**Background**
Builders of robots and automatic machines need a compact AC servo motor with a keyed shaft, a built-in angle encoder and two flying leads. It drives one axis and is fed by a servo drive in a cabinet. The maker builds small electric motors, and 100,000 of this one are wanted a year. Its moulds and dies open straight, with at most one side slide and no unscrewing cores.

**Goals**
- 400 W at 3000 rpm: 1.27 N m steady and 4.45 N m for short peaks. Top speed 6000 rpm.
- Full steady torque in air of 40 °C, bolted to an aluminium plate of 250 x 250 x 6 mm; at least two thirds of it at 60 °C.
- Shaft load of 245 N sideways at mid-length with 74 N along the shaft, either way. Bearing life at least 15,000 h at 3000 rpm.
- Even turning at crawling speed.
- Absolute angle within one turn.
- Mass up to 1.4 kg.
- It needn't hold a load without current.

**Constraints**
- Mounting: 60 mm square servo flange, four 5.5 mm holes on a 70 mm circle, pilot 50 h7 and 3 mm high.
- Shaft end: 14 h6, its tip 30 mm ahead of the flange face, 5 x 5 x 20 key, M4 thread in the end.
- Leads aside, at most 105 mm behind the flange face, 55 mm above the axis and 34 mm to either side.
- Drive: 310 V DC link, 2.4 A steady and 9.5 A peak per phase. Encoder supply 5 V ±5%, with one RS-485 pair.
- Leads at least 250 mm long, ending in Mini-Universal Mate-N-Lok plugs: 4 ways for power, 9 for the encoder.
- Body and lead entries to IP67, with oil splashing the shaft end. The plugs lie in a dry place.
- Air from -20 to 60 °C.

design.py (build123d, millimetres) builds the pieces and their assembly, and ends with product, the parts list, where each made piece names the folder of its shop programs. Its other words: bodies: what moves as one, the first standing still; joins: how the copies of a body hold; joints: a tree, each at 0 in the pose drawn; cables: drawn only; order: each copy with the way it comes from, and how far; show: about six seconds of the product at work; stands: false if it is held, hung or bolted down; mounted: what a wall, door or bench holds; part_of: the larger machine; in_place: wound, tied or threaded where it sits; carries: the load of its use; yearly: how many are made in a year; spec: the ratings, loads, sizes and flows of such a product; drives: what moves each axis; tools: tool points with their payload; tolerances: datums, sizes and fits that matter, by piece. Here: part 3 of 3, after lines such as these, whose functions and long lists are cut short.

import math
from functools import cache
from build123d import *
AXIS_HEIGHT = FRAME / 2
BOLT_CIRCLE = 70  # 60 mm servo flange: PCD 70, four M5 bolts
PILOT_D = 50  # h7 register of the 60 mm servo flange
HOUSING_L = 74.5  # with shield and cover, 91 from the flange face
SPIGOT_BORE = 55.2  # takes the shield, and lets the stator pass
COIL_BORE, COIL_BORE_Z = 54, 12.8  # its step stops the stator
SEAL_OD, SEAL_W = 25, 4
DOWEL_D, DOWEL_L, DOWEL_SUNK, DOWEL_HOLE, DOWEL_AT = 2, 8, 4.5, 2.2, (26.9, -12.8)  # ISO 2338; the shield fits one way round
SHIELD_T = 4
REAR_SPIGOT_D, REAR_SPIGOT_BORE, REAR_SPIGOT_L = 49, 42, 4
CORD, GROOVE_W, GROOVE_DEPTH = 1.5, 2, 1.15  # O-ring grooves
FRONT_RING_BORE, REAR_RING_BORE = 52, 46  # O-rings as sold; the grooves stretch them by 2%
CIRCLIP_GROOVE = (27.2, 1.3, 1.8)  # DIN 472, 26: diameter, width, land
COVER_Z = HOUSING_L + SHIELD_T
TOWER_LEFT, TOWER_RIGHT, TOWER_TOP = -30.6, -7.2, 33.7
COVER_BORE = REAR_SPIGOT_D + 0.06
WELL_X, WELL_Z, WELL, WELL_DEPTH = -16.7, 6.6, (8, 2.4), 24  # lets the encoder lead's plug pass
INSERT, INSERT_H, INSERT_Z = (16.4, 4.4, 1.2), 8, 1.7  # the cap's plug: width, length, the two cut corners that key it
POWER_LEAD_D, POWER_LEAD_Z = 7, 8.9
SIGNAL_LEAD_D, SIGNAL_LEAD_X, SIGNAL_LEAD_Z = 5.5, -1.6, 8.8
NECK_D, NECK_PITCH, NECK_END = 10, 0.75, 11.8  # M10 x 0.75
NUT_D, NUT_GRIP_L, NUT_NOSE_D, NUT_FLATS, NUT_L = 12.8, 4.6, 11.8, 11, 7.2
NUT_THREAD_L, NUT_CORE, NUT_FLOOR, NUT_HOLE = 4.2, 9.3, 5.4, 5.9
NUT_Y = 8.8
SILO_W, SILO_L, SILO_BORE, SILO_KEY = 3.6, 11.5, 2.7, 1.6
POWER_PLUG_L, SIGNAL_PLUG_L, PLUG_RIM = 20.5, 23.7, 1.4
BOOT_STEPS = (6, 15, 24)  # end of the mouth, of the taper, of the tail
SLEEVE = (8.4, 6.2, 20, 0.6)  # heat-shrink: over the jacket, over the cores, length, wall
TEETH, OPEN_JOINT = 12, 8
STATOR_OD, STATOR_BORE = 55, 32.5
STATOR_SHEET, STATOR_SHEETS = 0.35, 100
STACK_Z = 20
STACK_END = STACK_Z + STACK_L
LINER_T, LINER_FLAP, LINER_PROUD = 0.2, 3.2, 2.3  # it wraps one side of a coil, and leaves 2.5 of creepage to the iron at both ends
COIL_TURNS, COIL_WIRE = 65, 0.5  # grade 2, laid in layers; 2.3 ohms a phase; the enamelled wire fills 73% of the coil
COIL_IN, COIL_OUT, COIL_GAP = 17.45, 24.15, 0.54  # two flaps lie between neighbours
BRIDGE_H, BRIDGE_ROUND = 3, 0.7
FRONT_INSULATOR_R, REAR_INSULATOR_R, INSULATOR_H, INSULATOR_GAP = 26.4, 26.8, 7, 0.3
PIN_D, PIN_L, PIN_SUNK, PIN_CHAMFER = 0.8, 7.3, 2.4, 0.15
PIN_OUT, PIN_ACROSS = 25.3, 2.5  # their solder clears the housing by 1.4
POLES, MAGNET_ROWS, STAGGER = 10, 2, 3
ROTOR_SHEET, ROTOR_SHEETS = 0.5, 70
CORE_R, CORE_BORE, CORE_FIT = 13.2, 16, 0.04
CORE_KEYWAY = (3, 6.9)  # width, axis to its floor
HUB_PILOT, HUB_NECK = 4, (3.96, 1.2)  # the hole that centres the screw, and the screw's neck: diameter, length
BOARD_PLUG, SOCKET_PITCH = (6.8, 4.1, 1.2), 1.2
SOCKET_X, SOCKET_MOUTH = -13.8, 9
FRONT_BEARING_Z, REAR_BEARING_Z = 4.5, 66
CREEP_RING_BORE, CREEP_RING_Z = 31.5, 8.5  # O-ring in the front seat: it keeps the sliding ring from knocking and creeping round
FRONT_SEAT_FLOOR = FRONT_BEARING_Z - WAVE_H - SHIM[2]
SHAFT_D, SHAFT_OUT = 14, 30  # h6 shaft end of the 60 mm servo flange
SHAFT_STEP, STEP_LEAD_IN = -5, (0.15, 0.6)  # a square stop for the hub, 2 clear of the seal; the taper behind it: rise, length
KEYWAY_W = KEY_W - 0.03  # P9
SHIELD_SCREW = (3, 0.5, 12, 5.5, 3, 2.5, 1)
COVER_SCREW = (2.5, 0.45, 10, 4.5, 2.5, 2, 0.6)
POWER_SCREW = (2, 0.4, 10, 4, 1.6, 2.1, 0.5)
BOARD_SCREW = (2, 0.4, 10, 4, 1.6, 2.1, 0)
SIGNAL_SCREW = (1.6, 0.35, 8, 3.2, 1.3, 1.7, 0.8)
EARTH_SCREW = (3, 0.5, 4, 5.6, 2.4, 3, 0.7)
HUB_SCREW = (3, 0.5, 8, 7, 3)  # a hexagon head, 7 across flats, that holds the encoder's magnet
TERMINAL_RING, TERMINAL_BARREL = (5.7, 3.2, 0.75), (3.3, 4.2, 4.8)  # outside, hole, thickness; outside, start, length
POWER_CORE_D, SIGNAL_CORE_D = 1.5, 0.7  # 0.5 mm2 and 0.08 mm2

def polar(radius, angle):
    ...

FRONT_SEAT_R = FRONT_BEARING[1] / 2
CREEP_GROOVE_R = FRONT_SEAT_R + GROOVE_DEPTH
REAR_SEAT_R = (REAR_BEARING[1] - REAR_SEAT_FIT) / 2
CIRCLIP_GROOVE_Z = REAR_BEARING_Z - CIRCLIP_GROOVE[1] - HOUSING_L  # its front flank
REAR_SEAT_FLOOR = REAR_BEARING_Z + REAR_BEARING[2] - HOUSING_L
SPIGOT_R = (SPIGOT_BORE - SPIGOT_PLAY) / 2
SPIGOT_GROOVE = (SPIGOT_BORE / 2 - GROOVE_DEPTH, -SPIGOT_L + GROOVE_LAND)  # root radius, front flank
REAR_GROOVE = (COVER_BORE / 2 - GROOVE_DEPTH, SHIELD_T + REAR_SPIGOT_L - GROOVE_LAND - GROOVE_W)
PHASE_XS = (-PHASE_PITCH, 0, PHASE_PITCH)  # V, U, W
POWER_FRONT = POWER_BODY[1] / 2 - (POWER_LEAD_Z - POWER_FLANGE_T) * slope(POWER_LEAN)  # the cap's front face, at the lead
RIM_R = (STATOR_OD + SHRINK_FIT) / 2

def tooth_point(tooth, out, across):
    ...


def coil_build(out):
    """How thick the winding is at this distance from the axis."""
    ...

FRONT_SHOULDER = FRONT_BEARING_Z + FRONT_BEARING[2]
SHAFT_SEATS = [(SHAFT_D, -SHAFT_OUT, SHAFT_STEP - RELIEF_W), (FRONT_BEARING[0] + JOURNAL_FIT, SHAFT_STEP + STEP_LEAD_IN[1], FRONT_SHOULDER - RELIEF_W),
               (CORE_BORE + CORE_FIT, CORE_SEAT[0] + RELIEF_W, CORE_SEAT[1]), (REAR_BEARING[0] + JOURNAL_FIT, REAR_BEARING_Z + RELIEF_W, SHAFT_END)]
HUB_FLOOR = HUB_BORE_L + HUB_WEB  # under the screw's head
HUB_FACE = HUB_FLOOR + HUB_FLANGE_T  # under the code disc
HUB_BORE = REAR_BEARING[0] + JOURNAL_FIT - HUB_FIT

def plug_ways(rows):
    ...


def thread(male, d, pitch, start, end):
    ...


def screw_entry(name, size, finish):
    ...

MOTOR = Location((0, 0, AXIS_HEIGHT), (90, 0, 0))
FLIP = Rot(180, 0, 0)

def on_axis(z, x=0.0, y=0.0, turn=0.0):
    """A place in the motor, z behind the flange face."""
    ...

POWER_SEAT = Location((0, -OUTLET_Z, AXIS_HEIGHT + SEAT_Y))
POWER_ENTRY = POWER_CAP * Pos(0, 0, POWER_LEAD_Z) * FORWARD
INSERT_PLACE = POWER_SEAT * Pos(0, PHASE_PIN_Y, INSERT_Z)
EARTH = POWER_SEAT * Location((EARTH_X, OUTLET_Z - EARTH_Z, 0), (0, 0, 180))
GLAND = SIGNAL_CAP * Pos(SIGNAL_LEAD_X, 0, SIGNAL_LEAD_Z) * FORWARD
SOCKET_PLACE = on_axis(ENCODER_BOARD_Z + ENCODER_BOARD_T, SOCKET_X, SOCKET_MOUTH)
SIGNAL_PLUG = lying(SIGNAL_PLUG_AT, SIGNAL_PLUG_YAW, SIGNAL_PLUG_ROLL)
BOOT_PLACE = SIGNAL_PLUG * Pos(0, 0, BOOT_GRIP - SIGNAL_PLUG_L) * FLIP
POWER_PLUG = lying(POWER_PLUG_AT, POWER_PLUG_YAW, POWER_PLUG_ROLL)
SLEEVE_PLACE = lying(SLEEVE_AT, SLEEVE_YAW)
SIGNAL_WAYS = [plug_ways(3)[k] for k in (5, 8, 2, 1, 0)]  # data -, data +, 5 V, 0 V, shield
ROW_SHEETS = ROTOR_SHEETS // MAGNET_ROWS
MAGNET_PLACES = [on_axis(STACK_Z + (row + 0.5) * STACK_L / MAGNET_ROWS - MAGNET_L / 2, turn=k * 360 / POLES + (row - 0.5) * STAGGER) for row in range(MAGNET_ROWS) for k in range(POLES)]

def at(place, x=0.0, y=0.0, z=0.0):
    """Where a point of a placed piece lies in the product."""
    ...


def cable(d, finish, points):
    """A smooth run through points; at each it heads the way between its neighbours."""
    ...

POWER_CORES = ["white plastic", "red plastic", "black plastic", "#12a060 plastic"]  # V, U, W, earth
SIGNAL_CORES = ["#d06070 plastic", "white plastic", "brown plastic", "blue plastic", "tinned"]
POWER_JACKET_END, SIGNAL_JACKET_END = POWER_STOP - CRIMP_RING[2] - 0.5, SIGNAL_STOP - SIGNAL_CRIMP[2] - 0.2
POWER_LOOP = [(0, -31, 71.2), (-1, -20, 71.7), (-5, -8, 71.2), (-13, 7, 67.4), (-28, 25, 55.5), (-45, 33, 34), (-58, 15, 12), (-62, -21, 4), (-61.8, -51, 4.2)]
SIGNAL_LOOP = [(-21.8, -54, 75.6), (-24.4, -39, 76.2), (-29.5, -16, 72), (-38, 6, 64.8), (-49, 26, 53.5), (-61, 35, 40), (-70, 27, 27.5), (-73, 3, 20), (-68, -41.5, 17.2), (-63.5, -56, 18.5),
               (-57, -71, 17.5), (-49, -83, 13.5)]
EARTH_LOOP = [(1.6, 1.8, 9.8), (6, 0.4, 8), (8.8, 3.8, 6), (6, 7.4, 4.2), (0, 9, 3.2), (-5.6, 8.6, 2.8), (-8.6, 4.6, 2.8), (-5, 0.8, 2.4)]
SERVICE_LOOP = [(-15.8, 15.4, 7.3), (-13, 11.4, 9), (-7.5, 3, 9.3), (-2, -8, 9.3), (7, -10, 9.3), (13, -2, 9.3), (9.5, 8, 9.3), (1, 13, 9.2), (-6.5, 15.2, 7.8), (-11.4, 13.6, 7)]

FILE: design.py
def power_lead():
    jacket = [at(POWER_ENTRY, z=POWER_JACKET_END), at(POWER_ENTRY, z=POWER_FRONT + 1), *POWER_LOOP, at(SLEEVE_PLACE, z=-2), at(SLEEVE_PLACE, z=SLEEVE[2] - 7)]
    runs, lay, bend = [cable(POWER_LEAD_D, "black rubber", jacket)], 1.5, 3 * POWER_CORE_D
    # in the outlet: each phase bends down into its socket, and the earth loops round to its terminal
    for x, finish, (u, v) in zip(PHASE_XS, POWER_CORES, ((-lay, 0), (0, -lay), (lay, 0))):
        run, rise = polar(bend, 45)
        runs.append(cable(POWER_CORE_D, finish, [at(POWER_ENTRY, u, v, POWER_JACKET_END), at(INSERT_PLACE, (x + u) / 2, 1.5 * bend, INSERT_H + bend - 0.5),
                                                 at(INSERT_PLACE, 0.95 * x, bend - run, INSERT_H + rise - 0.5), *(at(INSERT_PLACE, x, 0, INSERT_H - z) for z in (0.5, 3))]))
    barrel, start, length = TERMINAL_BARREL
    runs.append(cable(POWER_CORE_D, POWER_CORES[3], [at(POWER_ENTRY, 0, lay, POWER_JACKET_END), *(at(POWER_SEAT, *point) for point in EARTH_LOOP),
                                                     *(at(EARTH, x, 0, barrel / 2) for x in (start + length, start + 1))]))
    # at the plug: bare cores from the sleeve to the contacts
    for (x, y), (u, v), finish in zip(plug_ways(2), ((-1, -1), (1, -1), (-1, 1), (1, 1)), (POWER_CORES[k] for k in (1, 0, 3, 2))):
        runs.append(cable(POWER_CORE_D, finish, [at(SLEEVE_PLACE, u, v, SLEEVE[2] - 7), at(SLEEVE_PLACE, u, v, SLEEVE[2] + 1), at(POWER_PLUG, 0.5 * x + 3, 0.5 * y + 1.5, -POWER_PLUG_L - 12),
                                                 at(POWER_PLUG, x, y, -POWER_PLUG_L - 1), at(POWER_PLUG, x, y, -SILO_L - 1)]))
    return runs


def signal_lead():
    _, taper, tail = BOOT_STEPS
    jacket = [at(GLAND, z=SIGNAL_JACKET_END), at(GLAND, z=NUT_Y + NUT_L + 0.5), *SIGNAL_LOOP, at(BOOT_PLACE, z=tail + 0.5), at(BOOT_PLACE, z=taper - 0.5)]
    runs, cover = [cable(SIGNAL_LEAD_D, "black rubber", jacket)], on_axis(COVER_Z)
    middle = [Vector(point) for point in ((WELL_X, TOWER_TOP - 1, WELL_Z), (WELL_X, TOWER_TOP - 8, WELL_Z), (WELL_X, TOWER_TOP - 15, WELL_Z), *SERVICE_LOOP, (SOCKET_X, SOCKET_MOUTH, 0))]
    middle_ways = [(0, -1, 0)] * 3 + [after - before for before, after in zip(middle[2:], middle[4:])]
    for k, ((x, y), finish) in enumerate(zip(SIGNAL_WAYS, SIGNAL_CORES)):
        side = k - 2
        beside = [point + Vector(0, 0, 1).cross(Vector(way)).normalized() * side * (SIGNAL_CORE_D + 0.05) for point, way in zip(middle, middle_ways)]
        runs.append(cable(SIGNAL_CORE_D, finish, [at(GLAND, 0.75 * side, 0, SIGNAL_JACKET_END), at(GLAND, 0.75 * side + 1, 1.2, -1.6), at(GLAND, 0.75 * side + 3, 5, -3.1),
                                                  *(at(cover, *point) for point in beside), *(at(SOCKET_PLACE, SOCKET_PITCH * side, out, 0.9) for out in (1.5, -1))]))
        runs.append(cable(SIGNAL_CORE_D, finish, [at(BOOT_PLACE, 0.3 * x, -0.3 * y, taper - 0.5), at(SIGNAL_PLUG, x, y, -SIGNAL_PLUG_L - 1.5), at(SIGNAL_PLUG, x, y, -SILO_L - 1)]))
    return runs


def coil_ends():
    """Each coil's two ends, led over the insulator's wall to their pins."""
    wall, out = STACK_END + INSULATOR_H, COIL_OUT - 1
    crest = STACK_END + BRIDGE_H + coil_build(out)
    return [cable(COIL_WIRE, "copper", [at(MOTOR, *tooth_point(tooth, out - 0.8, 0.5 * side * PIN_ACROSS), crest - 0.1), at(MOTOR, *tooth_point(tooth, COIL_OUT - 0.2, 0.8 * side * PIN_ACROSS), wall + 0.45),
                                        at(MOTOR, *tooth_point(tooth, PIN_OUT - PIN_D / 2, side * PIN_ACROSS), wall + 0.6)]) for tooth in range(TEETH) for side in (-1, 1)]


# ================================================================ product
def copies(name, count):
    return [f"{name}-{k + 1}" for k in range(count)]


def made(folder, material, finish, **more):
    return {"folder": folder, "material": material, "finish": finish, **more}


def bought(name, material, finish, grams, **more):
    return {"bought": name, "material": material, "finish": finish, "grams": grams, **more}


def put(names, way, travel):
    return {"put": [names] if isinstance(names, str) else names, "from": list(way), "travel": travel}


def heading(place):
    return [round(v, 4) for v in Vector(at(place, z=1)) - Vector(at(place))]


REAR, FRONT, UP, DOWN = (0, -1, 0), (0, 1, 0), (0, 0, 1), (0, 0, -1)
STATOR_STACK, ROTOR_STACK = copies("Stator lamination", STATOR_SHEETS), copies("Rotor lamination", ROTOR_SHEETS)
MAGNETS, COILS, TERMINALS = copies("Rotor magnet", POLES * MAGNET_ROWS), copies("Stator coil", TEETH), copies("Terminal pin", 2 * TEETH)
FRONT_INSULATORS, REAR_INSULATORS, LINERS = copies("Front insulator", TEETH), copies("Rear insulator", TEETH), copies("Slot liner", 2 * TEETH)
ROTOR_PACKS = [ROTOR_STACK[:ROW_SHEETS], ROTOR_STACK[ROW_SHEETS:]]
PHASE_PINS, PHASE_SOCKETS = copies("Phase pin", 3), copies("Phase socket", 3)
GLOSS, MATT, NYLON = "#2b2c2f paint", "#343539 paint", "#303135 plastic"
POWER_PLUG_NAME = "Mini-Universal Mate-N-Lok plug, 4 ways, with crimp pins, 600 V 9.5 A"
SIGNAL_PLUG_NAME = "Mini-Universal Mate-N-Lok plug, 9 ways, with crimp pins"
BOARD_CONNECTOR = "Molex Pico-EZmate connector pair 78171 and 78172, 5 ways, keyed, 2 A, 105 C"
RATED_TORQUE, PEAK_TORQUE, TOP_RPM = 1.27, 4.45, 6000
VOLTS, RATED_AMPS, PEAK_AMPS = 110, 2.4, 9.5
RADIAL_LOAD, AXIAL_LOAD = 245, 74
LOAD_POINT = [0, SHAFT_OUT / 2, AXIS_HEIGHT]

product = {
    "name": "AC servo motor, 400 W, 60 mm flange",
    "yearly": 100000,
    "pieces": {
        "Housing": made("housing", "aluminium A380", GLOSS),
        "Rear shield": made("rear_shield", "aluminium A380", GLOSS),
        "Encoder cover": made("encoder_cover", "aluminium A380", MATT),
        "Stator lamination": made("stator_lamination", "electrical steel M270-35A", "steel"),
        "Slot liner": bought(f"slot insulation NMN {LINER_T} mm, aramid paper on polyester film, class F", "aramid paper", "#e8e2cf plastic", 0.17),  # cut from the roll; its flaps are folded after winding
        "Front insulator": made("front_insulator", "PBT-GF30 V0", "#e6e0d0 plastic"),
        "Rear insulator": made("rear_insulator", "PBT-GF30 V0", "#e6e0d0 plastic"),
        "Stator coil": bought(f"enamelled copper winding wire {COIL_WIRE} mm, grade 2, class H, {COIL_TURNS} turns", "copper", "copper", 11.6),
        "Terminal pin": made("terminal_pin", "brass C260", "tinned"),
        "Connection board": made("connection_board", "FR4", "green"),
        "Stator pin": bought("slotted spring pin ISO 8752 2 x 4, heavy duty", "spring steel", "blackened steel", 0.06),
        "Shield dowel": {"bought": f"ISO2338 {DOWEL_D}x{DOWEL_L}"},
        "Shaft": made("shaft", "steel C45", "bright steel"),
        "Key": bought("parallel key DIN6885 AB 5 x 5 x 20, one round end", "steel C45", "bright steel", 3.8),
        "Rotor lamination": made("rotor_lamination", "electrical steel M400-50A", "steel"),
        "Rotor magnet": bought("sintered NdFeB arc magnet N48UH, crowned, nickel plated", "neodymium", "nickel", 2.4),
        "Magnet band": bought("glass-fibre banding tape with epoxy resin, 0.2 mm", "glass fibre", "#c9b46a plastic", 1.3),
        "Balance ring": made("balance_ring", "brass C260", "brass"),
        "Front bearing inner ring": {"bought": "BEARING 6002"},
        "Front bearing outer ring": {"bought": "BEARING 6002"},
        "Rear bearing inner ring": {"bought": "BEARING 6000"},
        "Rear bearing outer ring": {"bought": "BEARING 6000"},
        "Wave washer": bought("wave spring washer for bearing 6201, 31.6 x 26.4 x 0.45, 90 N", "spring steel", "bright steel", 0.84, flexible=True),
        "Shim ring": bought("shim ring DIN988 22 x 32 x 0.3", "spring steel", "bright steel", 1),
        "Oil seal": bought("rotary shaft seal 15 x 25 x 4, double lip, FKM", "rubber FKM", "black rubber", 2.5),
        "Bearing circlip": bought("bore circlip DIN 472 26 x 1.2, groove 27.2 x 1.3", "spring steel", "blackened steel", 1.6, flexible=True),
        "Bearing O-ring": bought(f"O-ring {CREEP_RING_BORE} x {CORD}, NBR 70", "rubber NBR", "black rubber", 0.23),
        "Housing O-ring": bought(f"O-ring {FRONT_RING_BORE} x {CORD}, NBR 70", "rubber NBR", "black rubber", 0.37),
        "Cover O-ring": bought(f"O-ring {REAR_RING_BORE} x {CORD}, NBR 70", "rubber NBR", "black rubber", 0.33),
        "Shield screw": screw_entry("socket cap screw M3 x 12, class 12.9, with captive spring washer", SHIELD_SCREW, "blackened steel"),
        "Encoder hub": made("encoder_hub", "aluminium 6061-T6", "aluminium"),
        "Code disc": bought("reflective glass code disc 26 x 14.8 x 0.6 for iC-PZ2656, 256 lines with absolute track", "glass", "chrome", 0.5),
        "Encoder magnet": bought("disc magnet 5 x 1.5, magnetised across, neodymium N35SH", "neodymium", "nickel", 0.22),
        "Hub screw": made("hub_screw", "stainless steel 316", "stainless steel", threads=[thread(True, *HUB_SCREW[:2], (0, 0, -HUB_NECK[1] - HUB_SCREW[1]), (0, 0, -HUB_SCREW[2]))]),  # set with threadlocker
        "Encoder carrier": made("encoder_carrier", "PPS-GF40", "black plastic"),
        "Encoder board": made("encoder_board", "FR4", "green"),
        "Board screw": screw_entry("cross-recessed pan head screw M2 x 10, with threadlocker patch", BOARD_SCREW, "zinc steel"),
        "Board socket": bought(BOARD_CONNECTOR, "PA6", "black plastic", 0.05),
        "Board plug": bought(BOARD_CONNECTOR, "PA6", "white plastic", 0.05),
        "Well sleeve": bought("silicone-coated glass sleeving 4.5 mm, class H", "silicone", "white plastic", 0.12),
        "Cover screw": screw_entry("socket cap screw M2.5 x 10, class 12.9, with captive spring washer", COVER_SCREW, "blackened steel"),
        "Earth terminal": bought("crimp ring terminal M3, 0.5-1.5 mm2, uninsulated", "copper, tinned", "tinned", 0.42),
        "Earth screw": screw_entry("cross-recessed pan head screw M3 x 4 with captive spring washer", EARTH_SCREW, "zinc steel"),
        "Power base": made("power_base", "PA6-GF30 V0", NYLON),
        "Phase pin": made("phase_pin", "brass C260", "tinned"),
        "Power insert": made("power_insert", "PBT-GF30 V0", "black plastic"),
        "Phase socket": bought("crimp socket contact for a 1 mm pin and 0.5 mm2, barbed, 7.5 A steady", "phosphor bronze", "tinned", 0.15),
        "Power cap": made("power_cap", "PA6-GF30 V0", NYLON),
        "Power gasket": made("power_gasket", "rubber NBR", "black rubber"),
        "Power bush": made("power_bush", "rubber NBR", "black rubber"),
        "Cable crimp ring": bought("crimp ring for 7 mm cable, strain relief", "brass", "tinned", 0.45),
        "Power cap screw": screw_entry("cross-recessed pan head screw M2 x 10 with captive spring washer", POWER_SCREW, "blackened steel"),
        "Encoder cap": made("encoder_cap", "PA6-GF30 V0", NYLON, threads=[thread(True, NECK_D, NECK_PITCH, (SIGNAL_LEAD_X, NECK_END, SIGNAL_LEAD_Z), (SIGNAL_LEAD_X, NUT_Y, SIGNAL_LEAD_Z))]),
        "Encoder gasket": made("encoder_gasket", "rubber NBR", "black rubber"),
        "Gland bush": made("gland_bush", "rubber NBR", "black rubber"),
        "Gland nut": made("gland_nut", "PA6-GF30 V0", NYLON, threads=[thread(False, NECK_D, NECK_PITCH, (0, 0, 0), (0, 0, NUT_THREAD_L))]),
        "Encoder crimp ring": bought("hexagon crimp ferrule for 5.5 mm cable, strain relief", "brass", "tinned", 0.3),
        "Encoder cap screw": screw_entry("cross-recessed pan head screw M1.6 x 8 with captive spring and plain washers", SIGNAL_SCREW, "blackened steel"),
        "Power plug": bought(POWER_PLUG_NAME, "PA6", "black plastic", 1.2),

        "Power contact": bought(POWER_PLUG_NAME, "brass", "brass", 0.2),
        "Heat-shrink sleeve": bought("heat-shrink sleeve 9.5 mm, polyolefin, 20 long", "polyolefin", "black rubber", 0.3),
        "Encoder plug": bought(SIGNAL_PLUG_NAME, "PA6", "black plastic", 2.7),
        "Encoder contact": bought(SIGNAL_PLUG_NAME, "brass", "brass", 0.2),
        "Plug boot": made("plug_boot", "TPE", NYLON),
        "Caution label": made("caution_label", "PET", "#e9d634 plastic"),
        "Rating label": made("rating_label", "PET", "#dedfdc plastic"),
    },
    "bodies": {
        "stator": ["Housing-1"],
        "rotor": ["Shaft-1", "Key-1", *ROTOR_STACK, *MAGNETS, "Magnet band-1", *copies("Balance ring", 2), "Front bearing inner ring-1", "Rear bearing inner ring-1",
                  "Encoder hub-1", "Code disc-1", "Encoder magnet-1", "Hub screw-1"],
    },
    "joins": [
        *[[a, b, "glue"] for a, b in zip(STATOR_STACK, STATOR_STACK[1:])],  # bonding varnish
        *[[sheet, "Housing-1", "press"] for sheet in STATOR_STACK],  # the housing is shrunk on
        ["Stator pin-1", "Housing-1", "press"], ["Shield dowel-1", "Housing-1", "press"],
        *[[winding, end, "linked"] for ends in (FRONT_INSULATORS, REAR_INSULATORS) for winding, end in zip(COILS, ends)],
        # impregnating varnish
        *[[end, sheet, "glue"] for ends, sheet in ((FRONT_INSULATORS, STATOR_STACK[0]), (REAR_INSULATORS, STATOR_STACK[-1])) for end in ends],
        *[[liner, COILS[k // 2], "glue"] for k, liner in enumerate(LINERS)],
        *[[REAR_INSULATORS[k // 2], terminal, "overmould"] for k, terminal in enumerate(TERMINALS)],
        *[[terminal, "Connection board-1", "solder"] for terminal in TERMINALS + PHASE_PINS],
        *[["Power base-1", terminal, "overmould"] for terminal in PHASE_PINS],
        *[[socket, "Power insert-1", "press"] for socket in PHASE_SOCKETS], ["Power insert-1", "Power cap-1", "press"],
        *[[a, b, "glue"] for pack in ROTOR_PACKS for a, b in zip(pack, pack[1:])],  # bonding varnish
        *[[part, "Shaft-1", "press"] for part in (*ROTOR_STACK, "Front bearing inner ring-1", "Rear bearing inner ring-1", "Encoder hub-1")],
        ["Rear bearing outer ring-1", "Rear shield-1", "press"], ["Bearing circlip-1", "Rear shield-1", "snap"],
        ["Key-1", "Shaft-1", "press"],  # between the keyway's two flanks
        *[[segment, ROTOR_PACKS[k // POLES][ROW_SHEETS // 3], "glue"] for k, segment in enumerate(MAGNETS)],
        ["Balance ring-1", ROTOR_STACK[0], "glue"], ["Balance ring-2", ROTOR_STACK[-1], "glue"],  # with the magnets' adhesive
        *[["Magnet band-1", segment, "glue"] for segment in MAGNETS],
        ["Oil seal-1", "Housing-1", "press"],
        ["Code disc-1", "Encoder hub-1", "glue"], ["Encoder magnet-1", "Hub screw-1", "glue"],
        ["Board socket-1", "Encoder board-1", "solder"],
        ["Power bush-1", "Power cap-1", "press"],
        ["Plug boot-1", "Encoder plug-1", "glue"],
        ["Caution label-1", "Encoder cover-1", "glue"], ["Rating label-1", "Housing-1", "glue"],
    ],
    "joints": [{"name": "shaft", "type": "hinge", "on": "stator", "moves": "rotor", "at": [0, 0, AXIS_HEIGHT], "axis": [0, 1, 0]}],
    "drives": [{"joint": "shaft", "by": ["Stator coil-1", "Rotor magnet-1"], "rated": RATED_TORQUE, "peak": PEAK_TORQUE, "speed": 6 * TOP_RPM, "brake": False}],
    "tools": [{"on": "Shaft-1", "at": LOAD_POINT, "payload_kg": RADIAL_LOAD / 9.8}],
    "carries": [{"on": ["Shaft-1"], "newtons": RADIAL_LOAD}],
    # Supply, from the servo drive in its cabinet, which also holds the fuses, the dynamic brake and the stop circuit:
    #   U, V, W: three phases, switched from 310 V; 110 V and 2.4 A rated and 9.5 A peak -> power plug -> power lead -> sockets in the cap -> phase pins -> connection board -> 12 coils in star
    #   earth: power plug -> green core -> earth terminal, under its own screw on the bare seat of the housing
    #   5 V +-5%, 0.1 A, with 0 V, one RS-485 pair and the shield -> encoder plug -> encoder lead -> socket of the encoder board
    "cables": [*power_lead(), *signal_lead(), *coil_ends()],
    "order": [
        # the pins stand in the mould before the shot
        *[{"group": f"rear insulator {k + 1}", "steps": [{"put": [end]}, put(TERMINALS[2 * k:2 * k + 2], REAR, 4)]} for k, end in enumerate(REAR_INSULATORS)],
        # the sheets of all three packs are stacked in line in their dies, and bonded there
        *[{"group": name, "steps": [{"put": pack[:1]}, *[put(sheet, REAR, 2) for sheet in pack[1:]]]}
          for name, pack in zip(("stator pack", "front rotor pack", "rear rotor pack"), (STATOR_STACK, *ROTOR_PACKS))],
        {"group": "wound stator", "steps": [
            {"put": ["@stator pack"]},
            *[put(end, FRONT, 5) for end in FRONT_INSULATORS], *[put(f"@rear insulator {k + 1}", REAR, 5) for k in range(TEETH)],
            put(LINERS[::2], REAR, 47), put(LINERS[1::2], REAR, 47),
            {"put": COILS, "in_place": "wound"}]},  # while the pack is opened out
        {"group": "rear shield", "steps": [
            {"put": ["Rear shield-1"]},
            put(["Rear bearing inner ring-1", "Rear bearing outer ring-1"], FRONT, 13), put("Bearing circlip-1", FRONT, 5),
            put("Housing O-ring-1", FRONT, 12), put("Cover O-ring-1", REAR, 5)]},
        {"group": "hub screw", "steps": [{"put": ["Hub screw-1"]}, put("Encoder magnet-1", REAR, 3)]},
        {"group": "rotor with shield", "steps": [
            {"put": ["Shaft-1"]},
            put("Balance ring-1", REAR, 62),
            put("@front rotor pack", REAR, 60), put("@rear rotor pack", REAR, 42),
            *[put(segment, heading(place * Rot(0, 90, 0)), 5) for segment, place in zip(MAGNETS, MAGNET_PLACES)],
            put("Balance ring-2", REAR, 25),
            {"put": ["Magnet band-1"], "in_place": "wound"},
            put(["Front bearing inner ring-1", "Front bearing outer ring-1"], FRONT, 46),
            # the shaft now stands with its front step on a sleeve anvil, so that no pressing force passes through a bearing's balls
            put("@rear shield", REAR, 16),  # pressed by the bearing's inner ring
            put("Encoder hub-1", REAR, 10),  # pressed by the floor of its pocket, down to that ring
            put("@hub screw", REAR, 13)]},  # the anvil holds the shaft by its keyway
        {"group": "encoder board", "steps": [{"put": ["Encoder board-1"]}, put("Board socket-1", REAR, 3)]},
        {"group": "power base", "steps": [{"put": ["Power base-1"]}, put(PHASE_PINS, DOWN, 10), put("Power gasket-1", DOWN, 4)]},  # these pins too stand in the mould
        # both caps come to the line as finished, tested leads; each crimp ring is crimped outside its cap and drawn back with the lead
        {"group": "power insert", "steps": [{"put": ["Power insert-1"]}, put(PHASE_SOCKETS, UP, 12)]},
        {"group": "power cap", "steps": [{"put": ["Power cap-1"]}, put("Power bush-1", FRONT, 8), put("Cable crimp ring-1", DOWN, 15), put("@power insert", DOWN, 12), put("Power gasket-2", DOWN, 3)]},
        {"group": "encoder cap", "steps": [{"put": ["Encoder cap-1"]}, put("Gland bush-1", FRONT, 6), put("Gland nut-1", FRONT, 8), put("Encoder crimp ring-1", DOWN, 14), put("Encoder gasket-1", DOWN, 3)]},
        {"put": ["Housing-1"]},
        put("Stator pin-1", UP, 6), put("Shield dowel-1", REAR, 6),
        put("@wound stator", REAR, 65),
        put("@power base", UP, 12), put("Earth terminal-1", UP, 8), put("Earth screw-1", UP, 10), put("@power cap", UP, 14), put(copies("Power cap screw", 4), UP, 25),
        put("Connection board-1", REAR, 12),  # the phase pins let it on one way round; all is soldered from the open end
        put("Shim ring-1", REAR, 75), put("Wave washer-1", REAR, 75), put("Bearing O-ring-1", REAR, 70),
        put("@rotor with shield", REAR, 108),
        put(copies("Shield screw", 4), REAR, 16),
        put("Code disc-1", REAR, 5),  # centred under a camera while the shaft turns, then cured; what run-out is left is measured and stored in the encoder
        put("Encoder carrier-1", REAR, 6), put("@encoder board", REAR, 4), put(copies("Board screw", 3), REAR, 12),
        put("Board plug-1", REAR, 4),  # it has been dropped through the well of the cover, which stands aside on the cores' loop
        put("Encoder cover-1", REAR, 16), put(copies("Cover screw", 4), REAR, 18),
        put("Well sleeve-1", UP, 16),  # it sits on the cores, and follows them down the well
        put("@encoder cap", UP, 16), put(copies("Encoder cap screw", 4), UP, 20),
        put("Oil seal-1", FRONT, 33), put("Key-1", UP, 6),  # the seal slides on over a thin sleeve
        put("Heat-shrink sleeve-1", UP, 10),  # slid over the end of the lead and shrunk
        put("Power plug-1", UP, 15), put(copies("Power contact", 4), heading(POWER_PLUG * FLIP), 21),
        put("Encoder plug-1", UP, 15), put(copies("Encoder contact", 5), heading(SIGNAL_PLUG * FLIP), 24), put("Plug boot-1", heading(BOOT_PLACE), 6),
        put("Caution label-1", REAR, 3), put("Rating label-1", (-1, 0, 0), 3),
    ],
    "show": [{"move": {"shaft": 90}, "seconds": 1}, {"move": {"shaft": -90}, "seconds": 1}, {"move": {"shaft": 1080}, "seconds": 3, "steady": True}, {"move": {"shaft": 720}, "seconds": 1}],
    "tolerances": {
        "Housing": {"general": "ISO 2768-mK", "datums": [[0, 27, 0], [0, PILOT_D / 2, -1]],
                    "features": [{"at": [0, PILOT_D / 2, -1], "size": "h7"}, {"at": [0, FRONT_SEAT_R, FRONT_BEARING_Z + 1], "size": "H6", "position": 0.04, "ra": 0.8},
                                 {"at": [0, -STATOR_OD / 2, STACK_Z + 10], "size": "H6", "position": 0.04}, {"at": [0, -SPIGOT_BORE / 2, HOUSING_L - 3], "size": "H7", "position": 0.04},
                                 {"at": [0, SEAL_OD / 2, 0], "size": "H8"}, {"at": [0, CREEP_GROOVE_R, CREEP_RING_Z], "size": "H9"},
                                 {"at": [*DOWEL_AT, HOUSING_L - 2], "size": "H7", "position": 0.1},
                                 *({"at": [0, -r, z], "place": 0.05} for r, z in ((14, FRONT_SEAT_FLOOR), ((STATOR_OD + COIL_BORE) / 4, STACK_Z), (28.6, HOUSING_L)))]},
        "Rear shield": {"general": "ISO 2768-mK", "datums": [[0, 28.5, 0], [0, SPIGOT_R, -1]],
                        "features": [{"at": [0, SPIGOT_R, -1], "size": "h7"}, {"at": [0, REAR_SEAT_R, -4], "size": "JS6", "position": 0.03, "ra": 0.8},
                                     {"at": [0, REAR_SPIGOT_D / 2, SHIELD_T + 0.4], "size": "h8"}, {"at": [0, REAR_SPIGOT_BORE / 2, SHIELD_T + 2], "size": "H8", "position": 0.05},
                                     *({"at": [0, root, z + GROOVE_W / 2], "size": "h9"} for root, z in (SPIGOT_GROOVE, REAR_GROOVE)),
                                     {"at": [0, CIRCLIP_GROOVE[0] / 2, CIRCLIP_GROOVE_Z + 0.5], "size": "H12"},
                                     {"at": [0, 12, REAR_SEAT_FLOOR], "place": 0.05}, {"at": [0, -15, SHIELD_T], "place": 0.05}]},
        "Encoder cover": {"general": "ISO 2768-mK", "datums": [[0, -27, 0], [0, -COVER_BORE / 2, 3]], "features": [{"at": [0, -COVER_BORE / 2, 3], "size": "H8"}]},
        "Shaft": {"general": "ISO 2768-mK", "datums": [[0, 9, FRONT_SHOULDER], [0, -SHAFT_SEATS[1][0] / 2, FRONT_BEARING_Z + 4]],
                  "features": [{"at": [0, -SHAFT_D / 2, -15], "size": "h6", "position": 0.02},
                               *({"at": [0, -d / 2, end - 2], "size": "h5", "position": 0.01, "ra": 0.4} for d, _, end in SHAFT_SEATS[1:]),
                               {"at": [0, -6, REAR_BEARING_Z], "place": 0.05}, {"at": [0, -7.2, SHAFT_STEP], "place": 0.1},
                               *({"at": [side * width / 2, y, z], "place": 0.015} for width, y, z in ((KEYWAY_W, 5, -20), (CORE_KEYWAY[0], 7.4, STACK_Z + 10)) for side in (1, -1))]},
        "Encoder hub": {"general": "ISO 2768-fH", "datums": [[0, 6, 0], [0, HUB_BORE / 2, 2]],
                        "features": [{"at": [0, HUB_BORE / 2, 2], "size": "H6"}, {"at": [0, HUB_PILOT / 2, HUB_FLOOR - 0.7], "size": "H8", "position": 0.03}, {"at": [0, 10, HUB_FACE], "place": 0.02}]},
        "Stator lamination": {"general": "ISO 2768-fH", "features": [{"at": [RIM_R, 0, STATOR_SHEET / 2], "size": [-0.01, 0.01]}, {"at": [STATOR_BORE / 2, 0, STATOR_SHEET / 2], "size": [0, 0.07]}]},
        "Rotor lamination": {"general": "ISO 2768-fH", "features": [{"at": [0, -CORE_BORE / 2, ROTOR_SHEET / 2], "size": [-0.03, 0.025]}]},
    },
    "stands": False,
    "mounted": ["Housing-1"],
    "part_of": "robot or machine axis",
    "spec": {
        "grams": 1200,
        # On a plate of 250 x 250 x 6 in air of 40 C, rated torque costs 62 W: frame and encoder reach 95 C, the winding 130 C.
        "volts": VOLTS, "watts": 400, "ip": 67, "rpm": TOP_RPM / 2, "celsius": [-20, 60],  # watts at the shaft; the flying plugs aren't sealed
        "mates": [["Housing-1", f"PCD {BOLT_CIRCLE}"], ["Shaft-1", "M4"]],
        "loads": [{"on": "Shaft-1", "newtons": RADIAL_LOAD, "way": list(DOWN), "at": LOAD_POINT}, {"on": "Shaft-1", "newtons": AXIAL_LOAD, "way": list(REAR), "at": [0, SHAFT_OUT, AXIS_HEIGHT - 4]},
                  {"joint": "shaft", "newton_metres": PEAK_TORQUE}],
    },
}
